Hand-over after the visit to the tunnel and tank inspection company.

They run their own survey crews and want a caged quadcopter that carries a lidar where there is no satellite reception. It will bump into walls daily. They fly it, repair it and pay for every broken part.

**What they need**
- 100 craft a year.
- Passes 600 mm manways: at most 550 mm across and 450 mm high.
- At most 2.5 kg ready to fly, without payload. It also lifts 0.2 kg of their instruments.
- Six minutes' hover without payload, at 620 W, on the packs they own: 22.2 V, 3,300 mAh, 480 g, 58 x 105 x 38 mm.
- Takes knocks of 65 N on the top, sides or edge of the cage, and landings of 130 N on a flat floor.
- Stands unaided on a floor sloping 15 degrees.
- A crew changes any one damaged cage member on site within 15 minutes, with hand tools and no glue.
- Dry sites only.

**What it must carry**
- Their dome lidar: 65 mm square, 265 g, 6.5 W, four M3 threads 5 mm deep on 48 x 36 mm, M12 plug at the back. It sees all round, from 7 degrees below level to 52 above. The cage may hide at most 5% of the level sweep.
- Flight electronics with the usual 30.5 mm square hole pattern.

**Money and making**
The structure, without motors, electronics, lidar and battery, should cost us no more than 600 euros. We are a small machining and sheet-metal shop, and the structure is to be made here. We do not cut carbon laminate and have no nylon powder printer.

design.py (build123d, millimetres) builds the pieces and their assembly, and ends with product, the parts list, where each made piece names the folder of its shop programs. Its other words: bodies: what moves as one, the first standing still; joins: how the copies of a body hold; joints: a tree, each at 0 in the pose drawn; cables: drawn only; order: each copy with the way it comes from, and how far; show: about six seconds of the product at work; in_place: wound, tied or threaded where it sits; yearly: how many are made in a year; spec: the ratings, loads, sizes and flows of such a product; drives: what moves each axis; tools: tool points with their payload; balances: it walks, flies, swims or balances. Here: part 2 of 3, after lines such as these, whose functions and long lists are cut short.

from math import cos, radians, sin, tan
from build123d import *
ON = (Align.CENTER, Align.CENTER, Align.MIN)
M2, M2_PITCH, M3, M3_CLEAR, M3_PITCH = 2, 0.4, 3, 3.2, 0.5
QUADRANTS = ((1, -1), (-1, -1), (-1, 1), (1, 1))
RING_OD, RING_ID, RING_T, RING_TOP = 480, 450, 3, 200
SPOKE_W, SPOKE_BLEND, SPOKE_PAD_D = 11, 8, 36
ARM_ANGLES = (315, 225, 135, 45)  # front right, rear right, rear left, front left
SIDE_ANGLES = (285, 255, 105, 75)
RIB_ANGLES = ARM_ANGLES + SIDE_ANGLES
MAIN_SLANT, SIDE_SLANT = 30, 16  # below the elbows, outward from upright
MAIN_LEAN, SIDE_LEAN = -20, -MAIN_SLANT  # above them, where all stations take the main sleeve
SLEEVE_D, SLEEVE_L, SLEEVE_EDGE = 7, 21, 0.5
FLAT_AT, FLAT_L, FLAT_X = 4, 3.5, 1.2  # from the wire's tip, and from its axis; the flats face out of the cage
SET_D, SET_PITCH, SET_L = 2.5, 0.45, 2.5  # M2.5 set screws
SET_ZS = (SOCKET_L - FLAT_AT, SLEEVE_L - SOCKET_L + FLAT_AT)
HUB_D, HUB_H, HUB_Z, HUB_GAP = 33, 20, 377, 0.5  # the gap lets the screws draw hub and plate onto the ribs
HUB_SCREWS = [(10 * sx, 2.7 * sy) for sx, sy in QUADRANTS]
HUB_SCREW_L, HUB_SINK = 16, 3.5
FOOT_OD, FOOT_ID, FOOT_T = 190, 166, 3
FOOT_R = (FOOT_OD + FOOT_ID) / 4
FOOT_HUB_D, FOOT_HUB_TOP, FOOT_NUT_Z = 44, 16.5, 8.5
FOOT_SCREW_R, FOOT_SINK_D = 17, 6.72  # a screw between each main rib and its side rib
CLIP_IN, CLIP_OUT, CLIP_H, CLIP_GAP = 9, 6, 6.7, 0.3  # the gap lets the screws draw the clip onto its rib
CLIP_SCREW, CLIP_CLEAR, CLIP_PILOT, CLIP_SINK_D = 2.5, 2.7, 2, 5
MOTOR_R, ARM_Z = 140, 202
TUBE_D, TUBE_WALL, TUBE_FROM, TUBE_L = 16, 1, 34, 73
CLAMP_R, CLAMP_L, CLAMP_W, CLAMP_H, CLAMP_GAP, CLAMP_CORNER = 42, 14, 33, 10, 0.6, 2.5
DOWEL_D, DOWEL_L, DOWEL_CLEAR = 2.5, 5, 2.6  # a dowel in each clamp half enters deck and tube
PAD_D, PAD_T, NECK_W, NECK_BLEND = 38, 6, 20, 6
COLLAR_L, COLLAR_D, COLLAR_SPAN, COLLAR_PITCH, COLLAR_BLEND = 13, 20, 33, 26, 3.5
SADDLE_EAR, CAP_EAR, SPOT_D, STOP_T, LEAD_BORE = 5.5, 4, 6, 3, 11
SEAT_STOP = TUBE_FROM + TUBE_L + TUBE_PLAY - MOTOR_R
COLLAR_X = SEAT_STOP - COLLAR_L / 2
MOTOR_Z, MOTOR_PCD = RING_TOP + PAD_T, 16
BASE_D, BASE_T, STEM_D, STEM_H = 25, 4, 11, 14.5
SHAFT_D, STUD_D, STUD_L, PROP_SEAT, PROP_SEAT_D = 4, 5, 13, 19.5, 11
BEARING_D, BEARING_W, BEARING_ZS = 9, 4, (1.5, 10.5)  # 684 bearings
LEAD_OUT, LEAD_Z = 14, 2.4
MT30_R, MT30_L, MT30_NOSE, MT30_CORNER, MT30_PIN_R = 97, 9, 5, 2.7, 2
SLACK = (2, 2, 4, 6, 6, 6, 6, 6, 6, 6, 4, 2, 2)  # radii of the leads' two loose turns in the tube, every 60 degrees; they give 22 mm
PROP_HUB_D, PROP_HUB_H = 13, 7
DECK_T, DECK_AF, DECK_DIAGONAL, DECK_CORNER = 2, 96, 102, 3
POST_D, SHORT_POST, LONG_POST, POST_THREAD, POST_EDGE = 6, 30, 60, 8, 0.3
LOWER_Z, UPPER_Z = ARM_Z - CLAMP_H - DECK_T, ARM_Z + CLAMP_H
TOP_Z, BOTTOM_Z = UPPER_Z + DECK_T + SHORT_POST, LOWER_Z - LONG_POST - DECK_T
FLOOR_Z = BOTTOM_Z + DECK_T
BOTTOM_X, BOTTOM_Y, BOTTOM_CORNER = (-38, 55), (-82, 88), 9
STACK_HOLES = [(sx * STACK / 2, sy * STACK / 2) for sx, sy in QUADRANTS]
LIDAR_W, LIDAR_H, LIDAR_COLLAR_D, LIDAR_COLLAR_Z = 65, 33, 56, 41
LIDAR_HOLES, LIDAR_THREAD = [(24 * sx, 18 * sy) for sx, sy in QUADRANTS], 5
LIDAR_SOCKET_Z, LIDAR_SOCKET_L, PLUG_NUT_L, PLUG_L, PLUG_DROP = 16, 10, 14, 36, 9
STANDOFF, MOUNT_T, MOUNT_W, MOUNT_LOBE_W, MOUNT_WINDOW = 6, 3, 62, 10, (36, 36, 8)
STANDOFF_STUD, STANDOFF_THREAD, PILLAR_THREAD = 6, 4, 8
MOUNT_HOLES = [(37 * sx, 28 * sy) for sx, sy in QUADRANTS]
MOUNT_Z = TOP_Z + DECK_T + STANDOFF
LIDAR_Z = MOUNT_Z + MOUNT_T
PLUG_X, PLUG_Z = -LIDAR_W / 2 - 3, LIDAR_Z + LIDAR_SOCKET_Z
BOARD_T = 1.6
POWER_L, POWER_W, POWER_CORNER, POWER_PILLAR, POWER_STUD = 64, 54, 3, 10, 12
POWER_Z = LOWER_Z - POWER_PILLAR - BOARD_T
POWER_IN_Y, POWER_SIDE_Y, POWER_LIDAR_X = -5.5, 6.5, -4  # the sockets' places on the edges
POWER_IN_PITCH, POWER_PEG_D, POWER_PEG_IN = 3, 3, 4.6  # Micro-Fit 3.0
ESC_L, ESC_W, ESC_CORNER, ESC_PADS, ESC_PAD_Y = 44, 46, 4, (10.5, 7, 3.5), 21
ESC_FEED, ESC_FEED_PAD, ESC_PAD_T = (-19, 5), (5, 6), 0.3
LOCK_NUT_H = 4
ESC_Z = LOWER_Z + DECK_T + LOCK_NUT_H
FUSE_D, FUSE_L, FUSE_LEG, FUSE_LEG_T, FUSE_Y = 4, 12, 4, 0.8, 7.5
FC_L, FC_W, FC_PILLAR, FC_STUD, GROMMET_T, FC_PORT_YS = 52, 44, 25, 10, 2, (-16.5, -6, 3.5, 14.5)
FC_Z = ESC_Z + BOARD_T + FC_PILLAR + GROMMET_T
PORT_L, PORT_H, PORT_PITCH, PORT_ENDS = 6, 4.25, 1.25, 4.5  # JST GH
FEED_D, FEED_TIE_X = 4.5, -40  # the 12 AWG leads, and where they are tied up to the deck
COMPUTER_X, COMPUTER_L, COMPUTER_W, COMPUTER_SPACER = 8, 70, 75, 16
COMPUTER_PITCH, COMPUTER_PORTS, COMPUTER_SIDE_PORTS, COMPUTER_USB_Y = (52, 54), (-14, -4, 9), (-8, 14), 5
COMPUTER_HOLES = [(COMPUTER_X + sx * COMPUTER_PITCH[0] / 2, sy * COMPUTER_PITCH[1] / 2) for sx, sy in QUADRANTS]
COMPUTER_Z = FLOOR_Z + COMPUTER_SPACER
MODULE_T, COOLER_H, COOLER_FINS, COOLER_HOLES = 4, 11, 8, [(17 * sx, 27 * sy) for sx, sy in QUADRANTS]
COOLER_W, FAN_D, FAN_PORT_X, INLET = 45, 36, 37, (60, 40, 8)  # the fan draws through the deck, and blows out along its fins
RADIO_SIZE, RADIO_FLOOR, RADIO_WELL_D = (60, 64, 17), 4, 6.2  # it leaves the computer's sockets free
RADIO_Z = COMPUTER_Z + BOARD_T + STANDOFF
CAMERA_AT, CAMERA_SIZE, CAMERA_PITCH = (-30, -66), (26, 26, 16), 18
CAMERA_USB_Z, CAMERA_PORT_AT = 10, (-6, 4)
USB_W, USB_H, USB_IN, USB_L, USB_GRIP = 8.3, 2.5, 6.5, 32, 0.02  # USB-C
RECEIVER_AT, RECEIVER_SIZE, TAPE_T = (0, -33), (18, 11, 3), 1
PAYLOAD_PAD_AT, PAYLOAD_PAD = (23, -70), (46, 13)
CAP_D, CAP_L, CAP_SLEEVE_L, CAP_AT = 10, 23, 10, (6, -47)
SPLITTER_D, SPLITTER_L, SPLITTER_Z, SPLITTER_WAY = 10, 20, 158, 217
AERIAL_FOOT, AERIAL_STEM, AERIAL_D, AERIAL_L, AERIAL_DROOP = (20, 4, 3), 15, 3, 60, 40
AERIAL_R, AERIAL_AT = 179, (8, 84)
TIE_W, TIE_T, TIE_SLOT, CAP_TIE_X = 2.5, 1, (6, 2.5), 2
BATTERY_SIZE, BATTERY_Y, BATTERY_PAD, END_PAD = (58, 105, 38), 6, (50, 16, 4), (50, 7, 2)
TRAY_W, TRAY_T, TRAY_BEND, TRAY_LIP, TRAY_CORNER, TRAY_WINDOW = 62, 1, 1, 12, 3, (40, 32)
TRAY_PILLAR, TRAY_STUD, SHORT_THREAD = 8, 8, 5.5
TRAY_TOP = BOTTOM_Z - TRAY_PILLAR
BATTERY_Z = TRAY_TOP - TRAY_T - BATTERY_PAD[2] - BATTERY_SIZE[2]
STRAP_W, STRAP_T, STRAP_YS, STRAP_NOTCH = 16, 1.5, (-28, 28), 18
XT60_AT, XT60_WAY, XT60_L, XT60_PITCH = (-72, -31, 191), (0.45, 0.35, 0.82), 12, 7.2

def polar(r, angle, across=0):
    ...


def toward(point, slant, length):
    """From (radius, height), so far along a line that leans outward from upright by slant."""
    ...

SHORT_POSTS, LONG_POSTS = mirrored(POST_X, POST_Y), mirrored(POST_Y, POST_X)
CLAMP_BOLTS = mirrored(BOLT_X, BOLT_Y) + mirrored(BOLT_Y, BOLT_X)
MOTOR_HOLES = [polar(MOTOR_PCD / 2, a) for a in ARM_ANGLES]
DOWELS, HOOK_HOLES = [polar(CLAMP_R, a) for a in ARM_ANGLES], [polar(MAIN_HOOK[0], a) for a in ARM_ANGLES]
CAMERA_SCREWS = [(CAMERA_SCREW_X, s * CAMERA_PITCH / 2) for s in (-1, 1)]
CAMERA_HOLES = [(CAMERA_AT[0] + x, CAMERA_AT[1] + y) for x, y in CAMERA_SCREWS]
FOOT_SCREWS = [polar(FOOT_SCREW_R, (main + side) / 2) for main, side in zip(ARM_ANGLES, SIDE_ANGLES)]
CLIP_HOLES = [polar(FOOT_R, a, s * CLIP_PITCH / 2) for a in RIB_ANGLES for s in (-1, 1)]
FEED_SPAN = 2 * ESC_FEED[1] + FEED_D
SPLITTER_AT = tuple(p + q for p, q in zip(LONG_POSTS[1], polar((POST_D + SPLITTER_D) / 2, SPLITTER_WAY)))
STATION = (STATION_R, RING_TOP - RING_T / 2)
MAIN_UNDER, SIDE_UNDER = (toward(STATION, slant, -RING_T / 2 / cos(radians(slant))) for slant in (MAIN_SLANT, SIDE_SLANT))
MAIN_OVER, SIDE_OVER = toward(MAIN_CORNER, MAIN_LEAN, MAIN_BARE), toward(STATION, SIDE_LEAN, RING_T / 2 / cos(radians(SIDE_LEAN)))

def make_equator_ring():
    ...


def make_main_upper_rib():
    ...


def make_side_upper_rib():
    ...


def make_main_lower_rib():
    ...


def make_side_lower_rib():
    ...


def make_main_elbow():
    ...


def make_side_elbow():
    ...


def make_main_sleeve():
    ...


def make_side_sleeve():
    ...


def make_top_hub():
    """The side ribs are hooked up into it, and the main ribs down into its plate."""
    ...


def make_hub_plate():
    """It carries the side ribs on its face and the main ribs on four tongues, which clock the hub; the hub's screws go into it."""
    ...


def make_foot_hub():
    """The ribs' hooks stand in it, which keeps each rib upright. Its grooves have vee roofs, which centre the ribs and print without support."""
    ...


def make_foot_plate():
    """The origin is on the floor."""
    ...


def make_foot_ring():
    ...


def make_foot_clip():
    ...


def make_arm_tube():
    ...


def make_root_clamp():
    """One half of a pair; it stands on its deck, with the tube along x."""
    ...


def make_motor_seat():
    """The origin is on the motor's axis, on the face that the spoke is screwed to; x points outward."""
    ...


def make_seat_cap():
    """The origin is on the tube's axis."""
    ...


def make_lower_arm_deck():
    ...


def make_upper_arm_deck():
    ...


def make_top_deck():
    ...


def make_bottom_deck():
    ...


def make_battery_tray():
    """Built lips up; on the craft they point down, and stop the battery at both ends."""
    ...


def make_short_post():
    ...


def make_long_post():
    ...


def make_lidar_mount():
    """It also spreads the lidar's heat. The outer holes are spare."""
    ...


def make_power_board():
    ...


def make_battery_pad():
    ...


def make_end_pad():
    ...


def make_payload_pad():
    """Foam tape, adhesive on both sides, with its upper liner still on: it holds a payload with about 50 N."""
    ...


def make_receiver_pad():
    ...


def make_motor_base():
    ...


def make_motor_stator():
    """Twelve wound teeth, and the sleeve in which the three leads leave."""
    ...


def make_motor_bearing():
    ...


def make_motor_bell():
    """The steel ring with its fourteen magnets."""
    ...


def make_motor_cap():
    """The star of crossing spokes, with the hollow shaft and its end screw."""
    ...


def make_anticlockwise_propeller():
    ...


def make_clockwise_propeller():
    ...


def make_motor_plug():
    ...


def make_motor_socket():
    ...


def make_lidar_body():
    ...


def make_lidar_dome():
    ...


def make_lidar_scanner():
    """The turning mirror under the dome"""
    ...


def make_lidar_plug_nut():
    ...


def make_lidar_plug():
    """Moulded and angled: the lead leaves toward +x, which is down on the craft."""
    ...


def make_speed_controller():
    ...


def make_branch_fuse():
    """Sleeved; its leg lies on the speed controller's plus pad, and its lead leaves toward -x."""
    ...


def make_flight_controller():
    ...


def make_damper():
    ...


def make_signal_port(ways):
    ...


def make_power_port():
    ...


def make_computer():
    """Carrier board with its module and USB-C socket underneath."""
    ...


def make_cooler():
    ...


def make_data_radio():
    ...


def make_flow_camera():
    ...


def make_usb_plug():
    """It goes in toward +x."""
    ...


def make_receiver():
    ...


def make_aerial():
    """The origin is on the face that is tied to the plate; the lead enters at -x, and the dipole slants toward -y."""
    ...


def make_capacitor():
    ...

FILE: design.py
def make_capacitor_boot():
    with BuildPart() as boot:
        with Locations(Plane.YZ):
            Cylinder(CAP_D / 2 - 1, CAP_SLEEVE_L, align=ON)
        fillet(boot.edges().sort_by(Axis.X)[-1], 1.5)
    return boot.part


def make_lead_splitter():
    with BuildPart() as splitter:
        Cylinder(SPLITTER_D / 2, SPLITTER_L, align=ON)
        chamfer(splitter.edges().filter_by(GeomType.CIRCLE), 1)
    return splitter.part


def make_battery():
    with BuildPart() as pack:
        Box(*BATTERY_SIZE, align=ON)
        fillet(pack.edges().filter_by(Axis.Y), 4)
    return pack.part


def make_battery_strap():
    """Hook-and-loop strap round the battery and over the tray; the origin is under the battery."""
    with BuildPart() as strap:
        with BuildSketch(Plane.XZ) as loop:
            Rectangle(BATTERY_SIZE[0], TRAY_TOP - BATTERY_Z, align=(Align.CENTER, Align.MIN))
            fillet(loop.vertices().group_by(Axis.Y)[0], 4)
            inside = loop.sketch_local
            offset(amount=STRAP_T)
            add(inside, mode=Mode.SUBTRACT)
        extrude(amount=STRAP_W / 2, both=True)
    return strap.part


def xt60_section(shrink):
    with BuildSketch() as section:
        Rectangle(15.6 - 2 * shrink, 8.2 - 2 * shrink)
        chamfer(section.vertices().group_by(Axis.X)[-1], 2.6 - 0.6 * shrink)  # the key
    return section.sketch


def make_xt60_plug():
    with BuildPart() as plug:
        extrude(xt60_section(0), amount=XT60_L, dir=(0, 0, 1))
        extrude(xt60_section(0.9), amount=7, dir=(0, 0, 1), mode=Mode.SUBTRACT)
    return plug.part


def make_xt60_socket():
    with BuildPart() as socket:
        extrude(xt60_section(0), amount=XT60_L, dir=(0, 0, -1))
        extrude(xt60_section(0.9), amount=7, dir=(0, 0, 1))
    return socket.part


def tie(bundle, head):
    """A cable tie drawn tight round the outline bundle, with its head at that place."""
    with BuildPart() as strap:
        with BuildSketch():
            add(bundle)
            offset(amount=TIE_T)
            with Locations(head):
                Rectangle(3.6, 4, align=(Align.MIN, Align.CENTER))
            add(bundle, mode=Mode.SUBTRACT)
        extrude(amount=TIE_W / 2, both=True)
    return strap.part


def make_capacitor_tie():
    with BuildSketch() as bundle:
        Circle(CAP_D / 2)
        Rectangle(CAP_D, CAP_D / 2 + DECK_T, align=(Align.CENTER, Align.MIN))
        chamfer(bundle.vertices().group_by(Axis.Y)[-1].sort_by(Axis.X)[0], 3.9)
    return tie(bundle.sketch, Location((-CAP_D / 2, 0), 180))


def make_splitter_tie():
    apart, small, large = (POST_D + SPLITTER_D) / 2, POST_D / 2, SPLITTER_D / 2
    lean = (large - small) / apart
    across = (1 - lean * lean) ** 0.5
    with BuildSketch() as bundle:
        with BuildLine():
            near = ThreePointArc((-small * lean, small * across), (-small, 0), (-small * lean, -small * across))
            far = ThreePointArc((apart - large * lean, -large * across), (apart + large, 0), (apart - large * lean, large * across))
            Line(near @ 1, far @ 0)
            Line(far @ 1, near @ 0)
        make_face()
    return tie(bundle.sketch, Location((apart + large, 0)))


def make_feed_tie():
    """Through the deck and round both battery leads: it takes the pull on the XT60 off the solder pads."""
    with BuildSketch() as bundle:
        Rectangle(FEED_SPAN, DECK_T + FEED_D, align=(Align.CENTER, Align.MAX))
        fillet(bundle.vertices().group_by(Axis.Y)[0], FEED_D / 2)
    return tie(bundle.sketch, Location((0, -DECK_T - FEED_D), -90))


def edge_tie(width, thickness):
    """Round a strip of plate and the aerial's foot that lies on it."""
    with BuildSketch() as bundle:
        Rectangle(width, thickness, align=(Align.CENTER, Align.MAX))
        Rectangle(*AERIAL_FOOT[1:], align=(Align.CENTER, Align.MIN))
    return tie(bundle.sketch, Location((width / 2, -thickness / 2)))


def make_spoke_tie():
    return edge_tie(SPOKE_W, RING_T)


def make_deck_tie():
    return edge_tie(2 * (BOTTOM_Y[1] - AERIAL_AT[1]), DECK_T)


# ---------------------------------------------------------------- bought: fasteners

def screw(profile, key, top, deep):
    with BuildPart() as bolt:
        with BuildSketch(Plane.XZ):
            Polygon(*profile, align=None)
        revolve(axis=Axis.Z)
        with BuildSketch(Plane.XY.offset(top)):
            RegularPolygon(key / 2, 6, major_radius=False)
        extrude(amount=-deep, mode=Mode.SUBTRACT)
    return bolt.part


def make_button_screw(length):
    return screw([(0, -length), (1.15, -length), (1.5, 0.35 - length), (1.5, 0), (2.85, 0), (2.85, 0.3), (2.3, 1.1), (1.3, 1.65), (0, 1.65)], 2, 1.65, 1.1)


def make_cap_screw(d, head, key, length):
    return screw([(0, -length), (0.38 * d, -length), (d / 2, 0.12 * d - length), (d / 2, 0), (head / 2, 0), (head / 2, 0.9 * d), (head / 2 - 0.1 * d, d), (0, d)], key, d, d / 2)


def make_foot_screw():
    return screw([(0, -12), (1.2, -12), (1.5, -11.7), (1.5, 1.5 - FOOT_SINK_D / 2), (FOOT_SINK_D / 2, 0), (0, 0)], 2, 0, 1.1)


def make_clip_screw():
    r = CLIP_SCREW / 2
    return screw([(0, -8), (0.8, -8), (r, -7.4), (r, r - CLIP_SINK_D / 2), (CLIP_SINK_D / 2, 0), (0, 0)], 1.5, 0, 0.9)


def make_set_screw():
    r = SET_D / 2
    return screw([(0, -SET_L), (r - 0.3, -SET_L), (r, 0.3 - SET_L), (r, 0), (0, 0)], 1.3, 0, 1)


def make_dowel():
    with BuildPart() as dowel:
        Cylinder(DOWEL_D / 2, DOWEL_L, align=ON)
        chamfer(dowel.edges().filter_by(GeomType.CIRCLE), DOWEL_D / 10)
    return dowel.part


def make_nut(d, flats, height, collar=0, flange=0):
    with BuildPart() as nut:
        with BuildSketch():
            RegularPolygon(flats / 2, 6, major_radius=False)
        extrude(amount=height)
        if collar:
            Cylinder(0.47 * flats, height + collar, align=ON)
            fillet(nut.edges().group_by(Axis.Z)[-1], 0.4)
        if flange:
            Cylinder(flange / 2, 1, align=ON)
        Hole(d / 2)
    return nut.part


def make_computer_spacer():
    with BuildPart() as spacer:
        with BuildSketch():
            RegularPolygon(2.75, 6, major_radius=False)
        extrude(amount=COMPUTER_SPACER)
        with Locations((0, 0, COMPUTER_SPACER), Rot(180, 0, 0)):
            Hole(M3 / 2, SHORT_THREAD + 0.5)
    return spacer.part


def make_pillar(length, stud, thread_l):
    with BuildPart() as pillar:
        with BuildSketch():
            RegularPolygon(2.75, 6, major_radius=False)
        extrude(amount=length)
        with Locations((0, 0, -stud)):
            Cylinder(M3 / 2, stud, align=ON)
        with Locations((0, 0, length)):
            Hole(M3 / 2, thread_l + 0.5)
    return pillar.part


# ---------------------------------------------------------------- places

FLIP = Rot(180, 0, 0)
ARMS = [Rot(0, 0, a) for a in ARM_ANGLES]
SIDES = [Rot(0, 0, a) for a in SIDE_ANGLES]
MOTORS = [arm * Pos(MOTOR_R, 0, MOTOR_Z) for arm in ARMS]
XT60 = Plane(XT60_AT, x_dir=(XT60_WAY[1], -XT60_WAY[0], 0), z_dir=XT60_WAY)
FC_TOP, ESC_TOP, COMPUTER_TOP = FC_Z + BOARD_T, ESC_Z + BOARD_T, COMPUTER_Z + BOARD_T
# Each signal socket's board, number of ways and place: no two on a board take the same plug
PORTS = {
    "5 V": ("Flight controller-1", 2, Location((FC_L / 2 + 1, FC_PORT_YS[2], FC_TOP))),
    "receiver": ("Flight controller-1", 3, Location((FC_L / 2 + 1, FC_PORT_YS[0], FC_TOP))),
    "telemetry": ("Flight controller-1", 4, Location((0, -FC_W / 2 - 1, FC_TOP), (0, 0, -90))),
    "link": ("Flight controller-1", 6, Location((FC_L / 2 + 1, FC_PORT_YS[1], FC_TOP))),
    "throttle out": ("Flight controller-1", 8, Location((FC_L / 2 + 1, FC_PORT_YS[3], FC_TOP))),
    "throttle in": ("Speed controller-1", 8, Location((ESC_L / 2, 0, ESC_TOP))),
    "fan": ("Computer-1", 2, Pos(FAN_PORT_X, 0, COMPUTER_Z) * Rot(0, 0, 90) * FLIP),
    "range": ("Computer-1", 3, Location((COMPUTER_PORTS[1], -COMPUTER_W / 2 - 1, COMPUTER_TOP), (0, 0, -90))),
    "ethernet": ("Computer-1", 4, Location((COMPUTER_PORTS[0], -COMPUTER_W / 2 - 1, COMPUTER_TOP), (0, 0, -90))),
    "serial": ("Computer-1", 6, Location((COMPUTER_PORTS[2], -COMPUTER_W / 2 - 1, COMPUTER_TOP), (0, 0, -90))),
    "radio": ("Computer-1", 8, Location((COMPUTER_X + COMPUTER_L / 2 + 1, COMPUTER_SIDE_PORTS[0], COMPUTER_TOP))),
}
MOUTHS = {name: place for name, (_, _, place) in PORTS.items()} | {
    "12 V": Location((COMPUTER_X + COMPUTER_L / 2 + 1, COMPUTER_SIDE_PORTS[1], COMPUTER_TOP)),
    "camera": Location((CAMERA_AT[0] + CAMERA_SIZE[0] / 2 + PORT_L, CAMERA_AT[1] + CAMERA_PORT_AT[0], FLOOR_Z + CAMERA_PORT_AT[1])),
}
USB_PORTS = [(CAMERA_AT[0] - CAMERA_SIZE[0] / 2, CAMERA_AT[1], FLOOR_Z + CAMERA_USB_Z), (COMPUTER_X - COMPUTER_L / 2, COMPUTER_USB_Y, COMPUTER_Z - 2)]
RECEIVER_Z, CAP_Z, PAD_TOP = UPPER_Z + DECK_T + TAPE_T, UPPER_Z - CAP_D / 2, ESC_TOP + ESC_PAD_T
AERIALS = [ARMS[1] * Pos(AERIAL_R, 0, RING_TOP - RING_T), Pos(*AERIAL_AT, BOTTOM_Z) * Rot(0, 0, 180)]


def sleeve_places(stations, end, slant):
    """For sleeves that lie along slant with their slanted ends at end: above the ring they are turned over."""
    turn = FLIP if end[1] > STATION[1] else Location()
    return [station * Pos(end[0], 0, end[1]) * Rot(0, slant, 0) * turn * Pos(0, 0, -SLEEVE_L) for station in stations]


MAIN_SLEEVES, SIDE_SLEEVES = sleeve_places(ARMS, MAIN_UNDER, MAIN_SLANT), sleeve_places(SIDES, SIDE_UNDER, SIDE_SLANT)
UPPER_SLEEVES = sleeve_places(ARMS, MAIN_OVER, MAIN_LEAN) + sleeve_places(SIDES, SIDE_OVER, SIDE_LEAN)


def ports(ways):
    return on([place for _, n, place in PORTS.values() if n == ways], make_signal_port(ways))


def at(points, z, part, flip=False):
    return [Pos(x, y, z) * (FLIP if flip else Location()) * part for x, y in points]


def on(places, part, offset=Location()):
    return [place * offset * part for place in places]


if __name__ == "__main__":
    short_screw, deck_screw, clamp_screw = make_button_screw(6), make_button_screw(8), make_button_screw(30)
    lock_nut, clamp, dowel, standoff = make_nut(M3, 5.5, 2.4, LOCK_NUT_H - 2.4), make_root_clamp(), make_dowel(), make_pillar(STANDOFF, STANDOFF_STUD, STANDOFF_THREAD)
    assembly = Compound(children=[
        Pos(0, 0, LOWER_Z) * make_lower_arm_deck(),  # Lower arm deck-1
        Pos(0, 0, UPPER_Z) * make_upper_arm_deck(),  # Upper arm deck-1
        Pos(0, 0, TOP_Z) * make_top_deck(),  # Top deck-1
        Pos(0, 0, BOTTOM_Z) * make_bottom_deck(),  # Bottom deck-1
        *at(SHORT_POSTS, UPPER_Z + DECK_T, make_short_post()),  # Short post
        *at(LONG_POSTS, FLOOR_Z, make_long_post()),  # Long post
        *on(ARMS, clamp, Pos(CLAMP_R, 0, ARM_Z - CLAMP_H)),  # Root clamp
        *on(ARMS, clamp, Pos(CLAMP_R, 0, ARM_Z + CLAMP_H) * FLIP),  # Root clamp
        *on(ARMS, make_arm_tube(), Pos(TUBE_FROM, 0, ARM_Z)),  # Arm tube
        *at(DOWELS, LOWER_Z, dowel),  # Dowel
        *at(DOWELS, UPPER_Z + DECK_T, dowel, flip=True),  # Dowel
        *at(SHORT_POSTS, LOWER_Z, clamp_screw, flip=True),  # Clamp screw
        *at(LONG_POSTS + CLAMP_BOLTS, UPPER_Z + DECK_T, clamp_screw),  # Clamp screw
        *at(CLAMP_BOLTS, LOWER_Z, lock_nut, flip=True),  # Lock nut
        *at(SHORT_POSTS, TOP_Z + DECK_T, deck_screw),  # Deck screw
        *on(ARMS, make_motor_seat(), Pos(MOTOR_R, 0, RING_TOP)),  # Motor seat
        *on(ARMS, make_seat_cap(), Pos(MOTOR_R + COLLAR_X, 0, ARM_Z)),  # Seat cap
        *on([arm * Pos(MOTOR_R + COLLAR_X, s * COLLAR_PITCH / 2, ARM_Z + CLAMP_GAP / 2 + CAP_EAR) for arm in ARMS for s in (-1, 1)], make_button_screw(10)),  # Collar screw
        *on(MOTORS, make_motor_base()),  # Motor base
        *on(MOTORS, make_motor_stator()),  # Motor stator
        *on([motor * Pos(0, 0, z) for motor in MOTORS for z in BEARING_ZS], make_motor_bearing()),  # Motor bearing
        *on(MOTORS, make_motor_bell()),  # Motor bell
        *on(MOTORS, make_motor_cap()),  # Motor cap
        *on([motor * Pos(x, y, -PAD_T - RING_T) * FLIP for motor in MOTORS for x, y in MOTOR_HOLES], make_button_screw(12)),  # Motor screw
        *on(ARMS, make_motor_plug(), Pos(MT30_R, 0, ARM_Z)),  # Motor plug
        *on(ARMS, make_motor_socket(), Pos(MT30_R, 0, ARM_Z)),  # Motor socket
        *on(MOTORS[::2], make_anticlockwise_propeller(), Pos(0, 0, PROP_SEAT)),  # Anticlockwise propeller
        *on(MOTORS[1::2], make_clockwise_propeller(), Pos(0, 0, PROP_SEAT)),  # Clockwise propeller
        *on(MOTORS, make_nut(STUD_D, 8, 4, 1.8, 11), Pos(0, 0, PROP_SEAT + PROP_HUB_H)),  # Propeller nut
        Pos(0, 0, RING_TOP - RING_T) * make_equator_ring(),  # Equator ring-1
        *on(ARMS, make_main_lower_rib()),  # Main lower rib
        *on(SIDES, make_side_lower_rib()),  # Side lower rib
        *on(ARMS, make_main_upper_rib()),  # Main upper rib
        *on(SIDES, make_side_upper_rib()),  # Side upper rib
        *on(ARMS, make_main_elbow()),  # Main elbow
        *on(SIDES, make_side_elbow()),  # Side elbow
        *on(MAIN_SLEEVES + UPPER_SLEEVES, make_main_sleeve()),  # Main sleeve
        *on(SIDE_SLEEVES, make_side_sleeve()),  # Side sleeve
        *on([place * Pos(FLAT_X + SET_L, 0, z) for z in SET_ZS for place in MAIN_SLEEVES + SIDE_SLEEVES + UPPER_SLEEVES], make_set_screw(), Rot(0, 90, 0)),  # Set screw
        Pos(0, 0, HUB_Z) * make_top_hub(),  # Top hub-1
        Pos(0, 0, HUB_Z) * make_hub_plate(),  # Hub plate-1
        *at(HUB_SCREWS, HUB_Z + HUB_H - HUB_SINK, make_cap_screw(M2, 3.8, 1.5, HUB_SCREW_L)),  # Hub screw
        Pos(0, 0, FOOT_T + HUB_GAP) * make_foot_hub(),  # Foot hub-1
        make_foot_plate(),  # Foot plate-1
        *at(FOOT_SCREWS, 0, make_foot_screw(), flip=True),  # Foot screw
        *at(FOOT_SCREWS, FOOT_NUT_Z, make_nut(M3, 5.5, 2.4)),  # Foot nut
        make_foot_ring(),  # Foot ring-1
        *on(ARMS + SIDES, make_foot_clip(), Pos(FOOT_R, 0, FOOT_T + CLIP_GAP)),  # Foot clip
        *at(CLIP_HOLES, 0, make_clip_screw(), flip=True),  # Clip screw
        *at(MOUNT_HOLES, TOP_Z + DECK_T, standoff),  # Standoff
        *at(MOUNT_HOLES, TOP_Z, lock_nut, flip=True),  # Lock nut
        Pos(0, 0, MOUNT_Z) * make_lidar_mount(),  # Lidar mount-1
        *at(MOUNT_HOLES, LIDAR_Z, short_screw),  # Short screw
        *at(LIDAR_HOLES, MOUNT_Z, short_screw, flip=True),  # Short screw
        Pos(0, 0, LIDAR_Z) * make_lidar_body(),  # Lidar body-1
        Pos(0, 0, LIDAR_Z) * make_lidar_dome(),  # Lidar dome-1
        Pos(0, 0, LIDAR_Z) * make_lidar_scanner(),  # Lidar scanner-1
        Pos(PLUG_X, 0, PLUG_Z) * Rot(0, -90, 0) * Rot(0, 0, 180) * make_lidar_plug_nut(),  # Lidar plug nut-1
        Pos(PLUG_X, 0, PLUG_Z) * Rot(0, -90, 0) * Rot(0, 0, 180) * make_lidar_plug(),  # Lidar plug-1
        Pos(*SPLITTER_AT, SPLITTER_Z) * make_lead_splitter(),  # Lead splitter-1
        Pos(*LONG_POSTS[1], SPLITTER_Z + SPLITTER_L / 2) * Rot(0, 0, SPLITTER_WAY) * make_splitter_tie(),  # Splitter tie-1
        Pos(0, 0, POWER_Z) * make_power_board(),  # Power board-1
        *at(STACK_HOLES, POWER_Z, short_screw, flip=True),  # Short screw
        *at(STACK_HOLES, LOWER_Z, make_pillar(POWER_PILLAR, POWER_STUD, SHORT_THREAD), flip=True),  # Power board pillar
        *at(STACK_HOLES, LOWER_Z + DECK_T, lock_nut),  # Lock nut
        Pos(0, 0, ESC_Z) * make_speed_controller(),  # Speed controller-1
        Pos(ESC_FEED[0], -FUSE_Y, PAD_TOP) * make_branch_fuse(),  # Branch fuse-1
        Pos(*CAP_AT, CAP_Z) * make_capacitor(),  # Capacitor-1
        Pos(*CAP_AT, CAP_Z) * make_capacitor_boot(),  # Capacitor boot-1
        Plane.YZ.offset(CAP_TIE_X).location * Pos(CAP_AT[1], CAP_Z) * make_capacitor_tie(),  # Capacitor tie-1
        Plane.YZ.offset(FEED_TIE_X).location * Pos(0, UPPER_Z + DECK_T) * make_feed_tie(),  # Feed tie-1
        *at(STACK_HOLES, ESC_TOP + FC_PILLAR, make_pillar(FC_PILLAR, FC_STUD, PILLAR_THREAD), flip=True),  # Stack pillar
        Pos(0, 0, FC_Z) * make_flight_controller(),  # Flight controller-1
        *at(STACK_HOLES, FC_Z - GROMMET_T, make_damper()),  # Damper
        *at(STACK_HOLES, FC_TOP + GROMMET_T, lock_nut),  # Lock nut
        Pos(*RECEIVER_AT, UPPER_Z + DECK_T) * make_receiver_pad(),  # Receiver pad-1
        Pos(*RECEIVER_AT, RECEIVER_Z) * make_receiver(),  # Receiver-1
        *on(AERIALS, make_aerial()),  # Aerial
        AERIALS[0] * Plane.YZ.location * FLIP * make_spoke_tie(),  # Spoke tie-1
        AERIALS[1] * Plane.YZ.location * Rot(0, 0, 180) * make_deck_tie(),  # Deck tie-1
        *at(COMPUTER_HOLES, FLOOR_Z, make_computer_spacer()),  # Computer spacer
        *at(COMPUTER_HOLES, BOTTOM_Z, short_screw, flip=True),  # Short screw
        Pos(COMPUTER_X, 0, COMPUTER_Z) * make_computer(),  # Computer-1
        Pos(COMPUTER_X, 0, COMPUTER_Z) * make_cooler(),  # Cooler-1
        *at([(COMPUTER_X + x, y) for x, y in COOLER_HOLES], COMPUTER_Z - MODULE_T - COOLER_H + COOLER_FINS, make_cap_screw(M2, 3.8, 1.5, 6), flip=True),  # Cooler screw
        *at(COMPUTER_HOLES, COMPUTER_TOP, standoff),  # Standoff
        Pos(COMPUTER_X, 0, RADIO_Z) * make_data_radio(),  # Data radio-1
        *at(COMPUTER_HOLES, RADIO_Z + RADIO_FLOOR, deck_screw),  # Deck screw
        *ports(2),  # Two-way port
        *ports(3),  # Three-way port
        *ports(4),  # Four-way port
        *ports(6),  # Six-way port
        *ports(8),  # Eight-way port
        MOUTHS["12 V"] * make_power_port(),  # Power port-1
        Pos(*CAMERA_AT, FLOOR_Z) * make_flow_camera(),  # Flow camera-1
        MOUTHS["camera"] * make_signal_port(3),  # Camera port-1
        *at(CAMERA_HOLES, BOTTOM_Z, short_screw, flip=True),  # Short screw
        *on([Pos(p) for p in USB_PORTS], make_usb_plug()),  # USB plug
        Pos(*PAYLOAD_PAD_AT, FLOOR_Z) * make_payload_pad(),  # Payload pad-1
        *at(LONG_POSTS, BOTTOM_Z, make_pillar(TRAY_PILLAR, TRAY_STUD, SHORT_THREAD), flip=True),  # Tray pillar
        Pos(0, 0, TRAY_TOP) * Rot(0, 180, 0) * make_battery_tray(),  # Battery tray-1
        *at(LONG_POSTS, TRAY_TOP - TRAY_T, short_screw, flip=True),  # Short screw
        *at([(0, y) for y in STRAP_YS], BATTERY_Z + BATTERY_SIZE[2], make_battery_pad()),  # Battery pad
        *on([Pos(0, BATTERY_Y + s * BATTERY_SIZE[1] / 2, TRAY_TOP - TRAY_LIP + END_PAD[1] / 2) * Rot(-90 * s, 0, 0) for s in (-1, 1)], make_end_pad()),  # End pad
        Pos(0, BATTERY_Y, BATTERY_Z) * make_battery(),  # Battery-1
        *at([(0, y) for y in STRAP_YS], BATTERY_Z, make_battery_strap()),  # Battery strap
        XT60.location * make_xt60_plug(),  # XT60 plug-1
        XT60.location * make_xt60_socket(),  # XT60 socket-1
    ])


# ---------------------------------------------------------------- leads

INSULATION = {"black": "#1c1c1e", "grey": "#77787c", "red": "#c0282e", "yellow": "#d8b040", "green": "#1f7a5a", "beige": "#c9b8a0"}


def lead(d, colour, *corners, bend=8):
    """A lead along straight runs whose corners are rounded to bend diameters, or as far as the runs allow."""
    points = [Vector(c) for c in corners]
    ways = [(b - a).normalized() for a, b in zip(points, points[1:])]
    slopes = [0] + [tan(radians(a.get_angle(b)) / 2) for a, b in zip(ways, ways[1:])] + [0]
    fits = [(b - a).length / (s + t) if s + t else 0 for a, b, s, t in zip(points, points[1:], slopes, slopes[1:])]
    stops = [(points[0], ways[0])]
    for k in range(1, len(ways)):
        back = min(bend * d, fits[k - 1], fits[k]) * slopes[k]
        stops += [(points[k] - ways[k - 1] * back, ways[k - 1]), (points[k] + ways[k] * back, ways[k])]
    stops.append((points[-1], ways[-1]))
    stops = [s for s, after in zip(stops, stops[1:]) if (s[0] - after[0]).length > 1] + stops[-1:]
    return {"d": d, "finish": INSULATION[colour] + " plastic", "through": [["airframe", [round(v, 2) for v in p], [round(v, 3) for v in way]] for p, way in stops]}


def port(name, out=0, across=0):
    """A point on the line along which a lead leaves that port."""
    return (MOUTHS[name] * Pos(out, across, PORT_H / 2)).position


def on_arm(r, across, z, sx=1, sy=1):
    x, y = polar(r, 45, across)
    return sx * x, sy * y, z


def motor_lead(sx, sy, k):
    across, z = 2 * (k - 1), MOTOR_Z + LEAD_Z
    run = [(MOTOR_R - LEAD_OUT, z), (MOTOR_R - LEAD_OUT - 5, z), (TUBE_FROM + TUBE_L + 3, ARM_Z), (MT30_R + MT30_L, ARM_Z)]
    return lead(1.8, "black", *[on_arm(r, across, h, sx, sy) for r, h in run], bend=4)


def phase(sx, sy, k):
    across, start = 2 * (k - 1), MT30_R - MT30_L
    step = (start - TUBE_FROM - 4) / (len(SLACK) - 1)
    turns = [on_arm(start - n * step, *toward((0, ARM_Z), 120 * (k - 1) + 60 * n, r), sx, sy) for n, r in enumerate(SLACK)]
    over = (sx * (ESC_PADS[k] + 4), sy * (ESC_PAD_Y + 1.1 * across), ARM_Z)
    return lead(1.8, "black", *turns, on_arm(TUBE_FROM - 5 + k, across, ARM_Z, sx, sy), over, (sx * ESC_PADS[k], sy * ESC_PAD_Y, PAD_TOP + 0.9), bend=4)


def aerial(k, out=0):
    return (AERIALS[k] * Pos(-AERIAL_FOOT[0] / 2 - out, 0, -AERIAL_FOOT[2] / 2)).position


def xt60(side, out):
    return XT60.from_local_coords((side * XT60_PITCH / 2, 0, out))


POLES = ((1, "red"), (-1, "black"))
FEED_X, FEED_Y = ESC_FEED
SOCKET_DEEP, FEED_Z, CAP_LEAD_D = 4, UPPER_Z - FEED_D / 2, 3.4
POWER_TOP, SPLITTER_TOP = POWER_Z + BOARD_T, SPLITTER_Z + SPLITTER_L
PLUG_END = PLUG_X - PLUG_NUT_L - PLUG_L
RECEIVER_MID, BRANCH_Z, PACK_LEAD_Z = RECEIVER_Z + RECEIVER_SIZE[2] / 2, PAD_TOP + FUSE_LEG_T / 2, BATTERY_Z + 26
RADIO_END, BATTERY_SIDE = COMPUTER_X + RADIO_SIZE[0] / 2, -BATTERY_SIZE[0] / 2
BRANCH_STARTS = {1: (FEED_X - FUSE_LEG - FUSE_L, -FUSE_Y, BRANCH_Z), -1: (FEED_X - 1, FUSE_Y, PAD_TOP + 0.9)}

# Rails
#   22.2 V, 30 A in hover and 120 A for seconds: fused battery, 12 AWG leads, XT60, speed controller with its shunt, and its capacitor on 14 AWG.
#   22.2 V, 1.5 A: a 5 A fuse on the speed controller's plus pad, then 20 AWG round the deck's edge to the power board's Micro-Fit socket.
#   12 V, 2.2 A of 3: power board; it feeds the lidar (6.5 W) and the computer (15 W), and through that the fan, the radio and the camera.
#   5 V, 0.5 A of 1: power board; it feeds the flight controller, and through it the receiver.
# Each motor has one 55 A channel of the speed controller and three 20 AWG leads through its tube, with a keyed plug; back-EMF stands for an encoder, and the channel brakes it.
# All that is soldered to the speed controller goes on its top pads, on the bench; the capacitor's and the branch's leads keep 3 mm from the decks.
# The lidar drives its own scanner; its M12 lead splits into 12 V and Ethernet. The camera has USB and a range lead to the computer, which has a serial link to the flight controller.
# Stop: the transmitter's kill switch reaches the flight controller through the receiver and cuts all four channels; the XT60, in reach through the cage, cuts everything.
# The cage keeps walls from the propellers, not fingers: the XT60 is handled only when the craft is disarmed.
cables = [
    *[make(sx, sy, k) for make in (motor_lead, phase) for sx, sy in QUADRANTS for k in range(3)],
    *[lead(FEED_D, c, (BATTERY_SIDE, 2 - 3.6 * s, PACK_LEAD_Z), (-56 + 2 * s, 2 - 3.6 * s, PACK_LEAD_Z), (-62 + 2 * s, -18 - 3 * s, 148), xt60(s, -XT60_L - 22), xt60(s, -XT60_L)) for s, c in POLES],
    *[lead(FEED_D, c, xt60(s, XT60_L), xt60(s, XT60_L + 11), (-54 + 2 * s, -s * FEED_Y, FEED_Z), (FEED_TIE_X + 7, -s * FEED_Y, FEED_Z), (FEED_X, -s * FEED_Y, PAD_TOP + 2.2)) for s, c in POLES],

    *[lead(1.8, c, BRANCH_STARTS[s], (-60, y, BRANCH_Z), (-60, y, POWER_TOP + 2.5), (SOCKET_DEEP - POWER_L / 2, y, POWER_TOP + 2.5)) for s, c in POLES for y in [POWER_IN_Y - s * POWER_IN_PITCH / 2]],
    lead(CAP_LEAD_D, "red", (CAP_AT[0] + 8, CAP_AT[1] - 1, CAP_Z - 4), (-9, CAP_AT[1] - 3, 194), (0, -24, 201), (0, -FEED_Y, 201), (FEED_X + 3, -FEED_Y, PAD_TOP + 1.7), bend=3.5),
    lead(CAP_LEAD_D, "black", (CAP_AT[0] + 4, CAP_AT[1] + 4, CAP_Z), (4, -20, CAP_Z), (2, FEED_Y, 204), (FEED_X + 3, FEED_Y, PAD_TOP + 1.7), bend=3.5),
    lead(2.5, "grey", port("throttle in"), port("throttle in", 14), (61, 9, 200), port("throttle out", 34), port("throttle out")),
    *[lead(1, c, (POWER_L / 2 - SOCKET_DEEP, -POWER_SIDE_Y - s, POWER_TOP + 2), (52, -POWER_SIDE_Y - s, POWER_TOP + 2), (52, -s, 216), port("5 V", 16, -s), port("5 V", 0, -s)) for s, c in ((1, "red"), (-1, "green"))],
    *[lead(1.5, c, (POWER_L / 2 - SOCKET_DEEP, POWER_SIDE_Y - s, POWER_TOP + 3), (55, POWER_SIDE_Y - s, POWER_TOP + 3), port("12 V", 11, -s), port("12 V", 0, -s)) for s, c in POLES],
    lead(5.5, "black", (PLUG_END, 0, PLUG_Z - PLUG_DROP), (PLUG_END, 0, 250), (-50, -17, 236), (-54, -30, 208), (-58, -26, 140), (*SPLITTER_AT, 140), (*SPLITTER_AT, SPLITTER_Z)),
    *[lead(1.4, c, (SPLITTER_AT[0] + 1, SPLITTER_AT[1] - s, SPLITTER_TOP), (SPLITTER_AT[0] + 1, SPLITTER_AT[1] - s, POWER_TOP + 5), (POWER_LIDAR_X + s, -50 - s, POWER_TOP + 4), (POWER_LIDAR_X + s, SOCKET_DEEP - POWER_W / 2, POWER_TOP + 3)) for s, c in ((1, "black"), (-1, "red"))],
    lead(2.5, "black", (SPLITTER_AT[0] - 1, SPLITTER_AT[1] - 2, SPLITTER_TOP), (SPLITTER_AT[0] - 1, SPLITTER_AT[1] - 2, 187), (-18, -60, 187), port("ethernet", 16), port("ethernet")),
    lead(2.2, "red", port("camera"), port("camera", 9), port("range", 14), port("range")),
    lead(1.8, "beige", port("serial"), port("serial", 12), (34, -50, 162), (53, -22, 180), (53, -18, 222), port("link", 14), port("link")),
    lead(2, "black", port("radio"), port("radio", 10), (RADIO_END + 16, COMPUTER_SIDE_PORTS[0], RADIO_Z + 11), (RADIO_END, COMPUTER_SIDE_PORTS[0], RADIO_Z + 11)),
    lead(3.5, "black", Vector(USB_PORTS[0]) - Vector(USB_L, 0, 0), (-114, CAMERA_AT[1], 135), (-86, -50, 168), (-84, COMPUTER_USB_Y, 146), Vector(USB_PORTS[1]) - Vector(USB_L, 0, 0), bend=3.3),
    *[lead(1, c, (RECEIVER_SIZE[0] / 2, RECEIVER_AT[1] - s, RECEIVER_MID), (14, RECEIVER_AT[1] - s, RECEIVER_MID + 3), (20, -35 - s, 230), (35 + s, -27 - s / 2, 232), port("receiver", 9 + s, s), port("receiver", 0, s)) for s, c in ((1.25, "red"), (0, "black"), (-1.25, "yellow"))],
    lead(1.5, "black", port("fan"), port("fan", 14), (COMPUTER_X + COOLER_W / 2, 20, COMPUTER_Z - MODULE_T - 2)),
    lead(1, "yellow", (0, -37, RECEIVER_Z + RECEIVER_SIZE[2]), (0, -37, 240), (0, -28, 240), port("telemetry", 5), port("telemetry")),
    lead(1.2, "black", (-RECEIVER_SIZE[0] / 2, RECEIVER_AT[1], RECEIVER_MID), (-12, -40, RECEIVER_MID + 2), (-18, -53, RECEIVER_MID), (-30, -56, 190), *[on_arm(r, 0, z, -1, -1) for r, z in ((76, 191), (104, 187), (125, 172), (156, 176))], aerial(0, 14), aerial(0), bend=5),
    lead(1.1, "black", (RADIO_END, 26, RADIO_Z + 8), (66, 36, 156), (80, 14, 148), (66, -16, 138), (56, 4, 120), aerial(1, 28), aerial(1), bend=15),
]


# ---------------------------------------------------------------- product

def copies(name, first, last=None):
    """copies("Post", 4) names the first four; copies("Post", 5, 8) the next."""
    return [f"{name}-{k}" for k in (range(first, last + 1) if last else range(1, first + 1))]


def made(folder, material, finish, **more):
    return {"folder": folder, "material": material, "finish": finish, **more}


def bought(name, material, finish, grams, **more):
    return {"bought": name, "material": material, "finish": finish, "grams": grams, **more}


def standard(name):
    return {"bought": name, "finish": "blackened steel"}


def signal_port(ways):
    return bought(f"JST GH connector, {ways} ways, 1 A, board socket with latching plug", "PA66", "white plastic", round(0.12 + 0.03 * ways, 2))


def pillar(length, stud, thread_l):
    threads = [thread(True, M3, M3_PITCH, (0, 0, 0), (0, 0, -stud)), *tapped([(0, 0)], length - thread_l, length)]
    return bought(f"aluminium hex pillar M3 x {length} with {stud} mm stud", "aluminium", ANODISED, round(0.07 * length, 2), threads=threads)


def thread(male, d, pitch, start, end):
    return {"male": male, "d": d, "pitch": pitch, "from": list(start), "to": list(end)}


def tapped(points, low, high):
    return [thread(False, M3, M3_PITCH, (x, y, low), (x, y, high)) for x, y in points]


def put(names, way=(0, 0, 1), travel=40):
    return {"put": names if isinstance(names, list) else [names], "from": list(way), "travel": travel}


def along(angle, slant, length=1):
    r, z = toward((0, 0), slant, length)
    return [*polar(r, angle), z]


def put_set_screws(batch, slants):
    """Eight screws to a batch, one at each station. 1 and 2 hold the lower and the upper ribs, 3 and 4 the elbows' lower and upper legs."""
    return [put(f"Set screw-{k}", along(a, slant + 90), 8) for k, (a, slant) in enumerate(zip(RIB_ANGLES, slants), 8 * batch - 7)]


def outward(angle):
    return 280 if cos(radians(angle)) > 0 else -280


def motor(k):
    return [f"Motor {part}-{k}" for part in ("base", "stator", "bell", "cap")] + copies("Motor bearing", 2 * k - 1, 2 * k)


def spin(*turns, scan, seconds):
    return {"move": {**{name: hand * 360 * n for name, hand, n in zip(ROTORS, HANDS, turns)}, "lidar scan": 360 * scan}, "seconds": seconds, "steady": True}


LAMINATE, ALLOY, SHEET_ALLOY, RIB_STEEL = "phenolic laminate", "aluminium 6061-T6", "aluminium 5052-H32", "spring steel"
CARBON, PRINTED, ANODISED, RIB_FINISH = "#26272b plastic", "#2a2a2e plastic", "black anodised", "blackened steel"
MOTOR = "brushless outrunner motor 2207, 1950 KV, 22.2 V, 40 A, shaft M5"
LIDAR = "360 degree dome lidar with its scanning motor, Mid-360 class, 9 to 27 V, 6.5 W"
LIDAR_PLUG = "moulded M12 cable plug, 12 pins, angled"
CONTROLLER = "flight controller 30.5 x 30.5 with gyros, barometer and silicone dampers, 5 V 2 W"
CAPACITOR = "low-ESR capacitor 1000 uF 35 V with booted leads"
CAMERA = "USB flow camera with range finder, inclined 45 degrees, 42 degree field, 5 V 1 W"
TIE = bought("cable tie 2.5 x 100, nylon, 80 N", "pa66", "black plastic", 0.3, flexible=True)
ROTORS, HANDS = ("rotor 1", "rotor 2", "rotor 3", "rotor 4"), (1, -1, 1, -1)
PROPELLERS = ("Anticlockwise propeller-1", "Clockwise propeller-1", "Anticlockwise propeller-2", "Clockwise propeller-2")
LOWER_RIBS = copies("Main lower rib", 4) + copies("Side lower rib", 4)
UPPER_RIBS = copies("Main upper rib", 4) + copies("Side upper rib", 4)
LOWER_SLEEVES, ELBOWS = copies("Main sleeve", 4) + copies("Side sleeve", 4), copies("Main elbow", 4) + copies("Side elbow", 4)
SLANTS, LEANS = [MAIN_SLANT] * 4 + [SIDE_SLANT] * 4, [MAIN_LEAN] * 4 + [SIDE_LEAN] * 4
PORT_PIECES = {2: "Two-way port", 3: "Three-way port", 4: "Four-way port", 6: "Six-way port", 8: "Eight-way port"}
PORT_COPIES = {name: f"{piece}-{k}" for ways, piece in PORT_PIECES.items() for k, name in enumerate([n for n in PORTS if PORTS[n][1] == ways], 1)}
DOWN, KNOCK, LANDING = (0, 0, -1), 65, 130


def ports_on(board):
    return [PORT_COPIES[name] for name in PORTS if PORTS[name][0] == board and name != "fan"]


product = {
    "name": "Caged lidar quadcopter",
    "yearly": 100,
    "pieces": {
        "Equator ring": made("equator_ring", ALLOY, ANODISED),
        "Foot ring": made("foot_ring", LAMINATE, CARBON),
        "Foot plate": made("foot_plate", LAMINATE, CARBON),
        "Lower arm deck": made("lower_arm_deck", LAMINATE, CARBON),
        "Upper arm deck": made("upper_arm_deck", LAMINATE, CARBON),
        "Top deck": made("top_deck", LAMINATE, CARBON),
        "Bottom deck": made("bottom_deck", LAMINATE, CARBON),
        "Arm tube": made("arm_tube", LAMINATE, CARBON),
        "Main upper rib": made("main_upper_rib", RIB_STEEL, RIB_FINISH),
        "Side upper rib": made("side_upper_rib", RIB_STEEL, RIB_FINISH),
        "Main lower rib": made("main_lower_rib", RIB_STEEL, RIB_FINISH),
        "Side lower rib": made("side_lower_rib", RIB_STEEL, RIB_FINISH),
        "Main elbow": made("main_elbow", RIB_STEEL, RIB_FINISH),
        "Side elbow": made("side_elbow", RIB_STEEL, RIB_FINISH),
        "Main sleeve": made("main_sleeve", ALLOY, ANODISED),
        "Side sleeve": made("side_sleeve", ALLOY, ANODISED),
        "Top hub": made("top_hub", "PETG", PRINTED),
        "Hub plate": made("hub_plate", ALLOY, ANODISED),
        "Foot hub": made("foot_hub", "PETG", PRINTED),
        "Foot clip": made("foot_clip", "PETG", PRINTED),
        "Root clamp": made("root_clamp", ALLOY, ANODISED),
        "Motor seat": made("motor_seat", ALLOY, ANODISED),
        "Seat cap": made("seat_cap", ALLOY, ANODISED),
        "Short post": made("short_post", ALLOY, ANODISED),
        "Long post": made("long_post", ALLOY, ANODISED),
        "Lidar mount": made("lidar_mount", ALLOY, ANODISED),
        "Battery tray": made("battery_tray", SHEET_ALLOY, ANODISED),
        "Power board": made("power_board", "FR4", "black plastic"),
        "Battery pad": made("battery_pad", "foam", "black foam"),
        "End pad": made("end_pad", "foam", "black foam"),
        "Receiver pad": made("receiver_pad", "foam", "black foam"),
        "Payload pad": made("payload_pad", "foam", "#c9c0aa plastic"),
        "Motor base": bought(MOTOR, "aluminium 7075", ANODISED, 3.6, threads=tapped(MOTOR_HOLES, 0, BASE_T)),
        "Motor stator": bought(MOTOR, "copper on silicon steel", "copper", 13.4),
        "Motor bearing": bought(MOTOR, "bearing steel", "steel", 1),
        "Motor bell": bought(MOTOR, "steel with magnets", "#3a3c3e paint", 10.5),
        "Motor cap": bought(MOTOR, "aluminium and titanium", "aluminium", 4.5, threads=[thread(True, STUD_D, 0.8, (0, 0, PROP_SEAT), (0, 0, PROP_SEAT + STUD_L))]),
        "Motor plug": bought("MT30 connector, three poles, male, 30 A, 45 A for seconds", "PA66", "#e8901e plastic", 1),
        "Motor socket": bought("MT30 connector, three poles, female, 30 A, 45 A for seconds", "PA66", "#e8901e plastic", 1),
        "Anticlockwise propeller": bought("propeller 5 x 4.3 inch, two blades, anticlockwise", "PC", "clear", 3.2),
        "Clockwise propeller": bought("propeller 5 x 4.3 inch, two blades, clockwise", "PC", "clear", 3.2),
        "Propeller nut": bought("flanged nylon-insert lock nut M5", "aluminium", "aluminium", 0.8, threads=[thread(False, STUD_D, 0.8, (0, 0, 0), (0, 0, 5.8))]),
        "Lidar body": bought(LIDAR, "aluminium", "#a4a9b0 paint", 225, threads=tapped(LIDAR_HOLES, 0, LIDAR_THREAD) + [thread(True, 12, 1, (PLUG_X, 0, LIDAR_SOCKET_Z), (-LIDAR_W / 2 - LIDAR_SOCKET_L, 0, LIDAR_SOCKET_Z))]),
        "Lidar dome": bought(LIDAR, "PC", "#0d1f4a plastic", 10),
        "Lidar scanner": bought(LIDAR, "glass and aluminium", "chrome", 30),
        "Lidar plug nut": bought(LIDAR_PLUG, "brass, nickel plated", "nickel", 7, threads=[thread(False, 12, 1, (0, 0, 0), (0, 0, 8))]),
        "Lidar plug": bought(LIDAR_PLUG, "TPU", "black plastic", 10),
        "Lead splitter": bought("moulded splitter of the lidar lead, to power and Ethernet", "PVC", "black plastic", 3),
        "Speed controller": bought("four-channel brushless speed controller 4 x 55 A, 25.2 V, with current shunt, 30.5 x 30.5", "FR4", "black plastic", 18),
        "Branch fuse": bought("axial lead fuse 5 A 125 V, sleeved", "ceramic", "black plastic", 0.5),
        "Capacitor": bought(CAPACITOR, "aluminium", "aluminium", 4),
        "Capacitor boot": bought(CAPACITOR, "PVC", "#b0707a plastic", 0.6),
        "Flight controller": bought(CONTROLLER, "FR4", "black plastic", 12),
        "Damper": bought(CONTROLLER, "silicone", "black rubber", 0.15),
        "Receiver": bought("radio control receiver 2.4 GHz, 5 V 0.5 W", "FR4", "#4a4c58 plastic", 1.5),
        "Aerial": bought("half-wave sleeve dipole aerial 2.4 and 5.8 GHz, on a bendable stem and coaxial lead", "PVC", "black plastic", 1.5),
        "Computer": bought("computer module on carrier board, 12 V 15 W", "FR4", "#1c2a22 plastic", 75, threads=[thread(False, M2, M2_PITCH, (x, y, -MODULE_T), (x, y, 0)) for x, y in COOLER_HOLES]),
        "Cooler": bought("heat sink 45 x 66 with its fan, 5 V 0.5 W", "aluminium", ANODISED, 50),
        "Data radio": bought("data link radio 5.8 GHz in aluminium case, 12 V 4 W", "aluminium", "#c4c8d4 paint", 75),
        "Flow camera": bought(CAMERA, "ABS", "#2a2a2e plastic", 14, threads=tapped(CAMERA_SCREWS, 0, 5.5)),
        "Camera port": bought(CAMERA, "PA66", "white plastic", 0.2),
        "USB plug": bought("USB plug, USB-C, moulded on a 3.5 mm cable, 3 A", "PVC", "black plastic", 4),
        **{piece: signal_port(ways) for ways, piece in PORT_PIECES.items()},
        "Power port": bought("JST PH connector, two ways, 2 A, board socket with keyed plug", "PA66", "white plastic", 0.3),
        "Battery": bought("smart lithium polymer battery pack 6S 22.2 V 3300 mAh 60C, with 150 A fuse, balancing and protection board and thermistor", "lithium polymer", "black plastic", 480),
        "Battery strap": bought("hook-and-loop battery strap 16 x 250", "fabric", "black fabric", 4, flexible=True),
        "XT60 plug": bought("XT60 connector, male, 60 A, 180 A for seconds", "PA66", "#e8901e plastic", 3.5),
        "XT60 socket": bought("XT60 connector, female, 60 A, 180 A for seconds", "PA66", "#e8901e plastic", 3.5),
        "Capacitor tie": TIE, "Feed tie": TIE, "Splitter tie": TIE, "Spoke tie": TIE, "Deck tie": TIE,
        "Short screw": standard("ISO7380 M3x6"),
        "Deck screw": standard("ISO7380 M3x8"),
        "Motor screw": standard("ISO7380 M3x12"),
        "Clamp screw": standard("ISO7380 M3x30"),
        "Collar screw": standard("ISO7380 M3x10"),
        "Hub screw": standard("ISO4762 M2x16"),
        "Cooler screw": standard("ISO4762 M2x6"),
        "Foot screw": standard("ISO10642 M3x12"),
        "Clip screw": bought("countersunk thread-forming screw for plastics 2.5 x 8", "steel", "blackened steel", 0.3, threads=[thread(True, CLIP_SCREW, -1.1, (0, 0, -1.25), (0, 0, -8))]),
        "Set screw": standard("ISO4026 M2.5x2.5"),
        "Lock nut": standard("ISO10511 M3"),
        "Foot nut": standard("ISO4032 M3"),
        "Dowel": standard("ISO2338 2.5x5"),
        "Standoff": pillar(STANDOFF, STANDOFF_STUD, STANDOFF_THREAD),
        "Stack pillar": pillar(FC_PILLAR, FC_STUD, PILLAR_THREAD),
        "Power board pillar": pillar(POWER_PILLAR, POWER_STUD, SHORT_THREAD),
        "Tray pillar": pillar(TRAY_PILLAR, TRAY_STUD, SHORT_THREAD),
        "Computer spacer": bought(f"aluminium hex pillar M3 x {COMPUTER_SPACER}, tapped at both ends", "aluminium", ANODISED, 0.9,
                                  threads=tapped([(0, 0)], 0, SHORT_THREAD) + tapped([(0, 0)], COMPUTER_SPACER - SHORT_THREAD, COMPUTER_SPACER)),
    },
    "bodies": {
        "airframe": ["Lower arm deck-1"],
        **{name: [f"Motor bell-{k}", f"Motor cap-{k}", prop, f"Propeller nut-{k}"] for k, (name, prop) in enumerate(zip(ROTORS, PROPELLERS), 1)},
        "scanner": ["Lidar scanner-1"],
    },
    # Screws in tapped metal and in the foot's plain nuts take a threadlocker that is safe on plastics; the set screws go to 0.2 N m.
    # The hooks hold the ribs in the hubs. The hubs' screws only take out the play, at 0.03 N m (M2) and 0.06 N m (M3), which keeps the solid prints under 11 MPa.
    "joins": [
        *[[f"Arm tube-{k}", other, "clamp"] for k in range(1, 5) for other in (f"Root clamp-{k}", f"Root clamp-{k + 4}", f"Motor seat-{k}", f"Seat cap-{k}")],
        *[[f"Dowel-{k}", f"Root clamp-{k}", "press"] for k in range(1, 9)],
        *[[PORT_COPIES[name], board, "solder"] for name, (board, _, _) in PORTS.items()], ["Power port-1", "Computer-1", "solder"],
        ["Branch fuse-1", "Speed controller-1", "solder"],
        # The foam pads are self-adhesive
        ["Receiver pad-1", "Upper arm deck-1", "glue"], ["Receiver-1", "Receiver pad-1", "glue"],
        ["Payload pad-1", "Bottom deck-1", "glue"], *[[name, "Battery tray-1", "glue"] for name in copies("Battery pad", 2) + copies("End pad", 2)],
        # The plugs hold by their sprung contacts and pull out by hand
        ["USB plug-1", "Flow camera-1", "press"], ["USB plug-2", "Computer-1", "press"], ["XT60 socket-1", "XT60 plug-1", "press"],
        *[[f"Motor plug-{k}", f"Motor socket-{k}", "press"] for k in range(1, 5)],
        *[[strap, "Battery-1", "tie"] for strap in copies("Battery strap", 2)],
        ["Capacitor tie-1", "Capacitor-1", "tie"], ["Capacitor tie-1", "Upper arm deck-1", "tie"],
        ["Splitter tie-1", "Lead splitter-1", "tie"], ["Splitter tie-1", "Long post-2", "tie"],
        ["Spoke tie-1", "Aerial-1", "tie"], ["Spoke tie-1", "Equator ring-1", "tie"],
        ["Deck tie-1", "Aerial-2", "tie"], ["Deck tie-1", "Bottom deck-1", "tie"],
    ],
    "joints": [
        *[{"name": name, "type": "hinge", "on": "airframe", "moves": name, "at": [*polar(MOTOR_R, a), MOTOR_Z], "axis": [0, 0, 1]} for name, a in zip(ROTORS, ARM_ANGLES)],
        {"name": "lidar scan", "type": "hinge", "on": "airframe", "moves": "scanner", "at": [0, 0, LIDAR_Z + LIDAR_COLLAR_Z], "axis": [0, 0, 1]},
    ],
    "drives": [
        # 0.0049 N m an ampere: 20 A rated, 40 A for ten seconds. Hover takes 0.06 N m at 21,200 rpm; 12 N of thrust takes 0.13 N m at 31,000 rpm
        *[{"joint": name, "by": [f"Motor stator-{k}", f"Motor bell-{k}"], "rated": 0.1, "peak": 0.19, "speed": 186000} for k, name in enumerate(ROTORS, 1)],
        {"joint": "lidar scan", "by": ["Lidar body-1", "Lidar scanner-1"], "rated": 0.002, "peak": 0.004, "speed": 3600},
    ],
    "tools": [{"on": "Bottom deck-1", "at": [*PAYLOAD_PAD_AT, FLOOR_Z + TAPE_T], "payload_kg": 0.2}],
    "balances": True,  # it flies
    "cables": cables,
    "order": [
        put("Lower arm deck-1"),
        put(copies("Power board pillar", 4), DOWN), put(copies("Lock nut", 13, 16)), put("Power board-1", DOWN), put(copies("Short screw", 9, 12), DOWN),
        # The speed controller comes wired from the bench, with fuse, capacitor, XT60 and motor sockets on their leads
        {"group": "speed controller", "steps": [put("Speed controller-1"), put(ports_on("Speed controller-1")), put("Branch fuse-1")]},
        put("@speed controller"), put(copies("Stack pillar", 4)), put(["Capacitor-1", "Capacitor boot-1"]), put("XT60 plug-1"),
        *[{"group": f"clamp {k}", "steps": [put(f"Root clamp-{k}"), put(f"Dowel-{k}", travel=15)]} for k in range(1, 9)],
        *[put(f"@clamp {k}") for k in range(1, 5)], put(copies("Arm tube", 4)), *[put(f"@clamp {k}") for k in range(5, 9)],
        *[put(f"Motor socket-{k}", along(a, 90), 30) for k, a in enumerate(ARM_ANGLES, 1)],
        {"group": "flight deck", "steps": [put("Upper arm deck-1"), put("Receiver pad-1"), put("Receiver-1")]},
        put("@flight deck", travel=50), {"put": ["Capacitor tie-1"], "in_place": "tied"}, {"put": ["Feed tie-1"], "in_place": "tied"},
        put(copies("Clamp screw", 9, 16)), put(copies("Lock nut", 8), DOWN),
        put(copies("Clamp screw", 4), DOWN), put(copies("Short post", 4)),
        put(copies("Clamp screw", 5, 8)), put(copies("Long post", 4), DOWN),
        # The flat ring is the seats' jig: the collars stay slack until the motor screws have drawn the seats onto it
        *[step for k in range(1, 5) for step in (put(f"Motor seat-{k}", DOWN), put(f"Seat cap-{k}"), put(copies("Collar screw", 2 * k - 1, 2 * k)))],
        # Each motor is plugged while it is still loose, with its socket drawn up through the seat's window; the pair then slides back into the tube
        *[{"put": [f"Motor plug-{k}"], "path": [along(a, 90, MOTOR_R + SEAT_STOP + STOP_T + 1 - MT30_R), [0, 0, 45]]} for k, a in enumerate(ARM_ANGLES, 1)],
        put("Equator ring-1", DOWN, 120), *[step for k in range(1, 5) for step in (put(motor(k)), put(copies("Motor screw", 4 * k - 3, 4 * k), DOWN))],
        put("Aerial-1", DOWN), {"put": ["Spoke tie-1"], "in_place": "tied"},
        {"group": "flight controller", "steps": [put(["Flight controller-1", *copies("Damper", 4)]), put(ports_on("Flight controller-1"))]},
        put("@flight controller"), put(copies("Lock nut", 17, 20)),
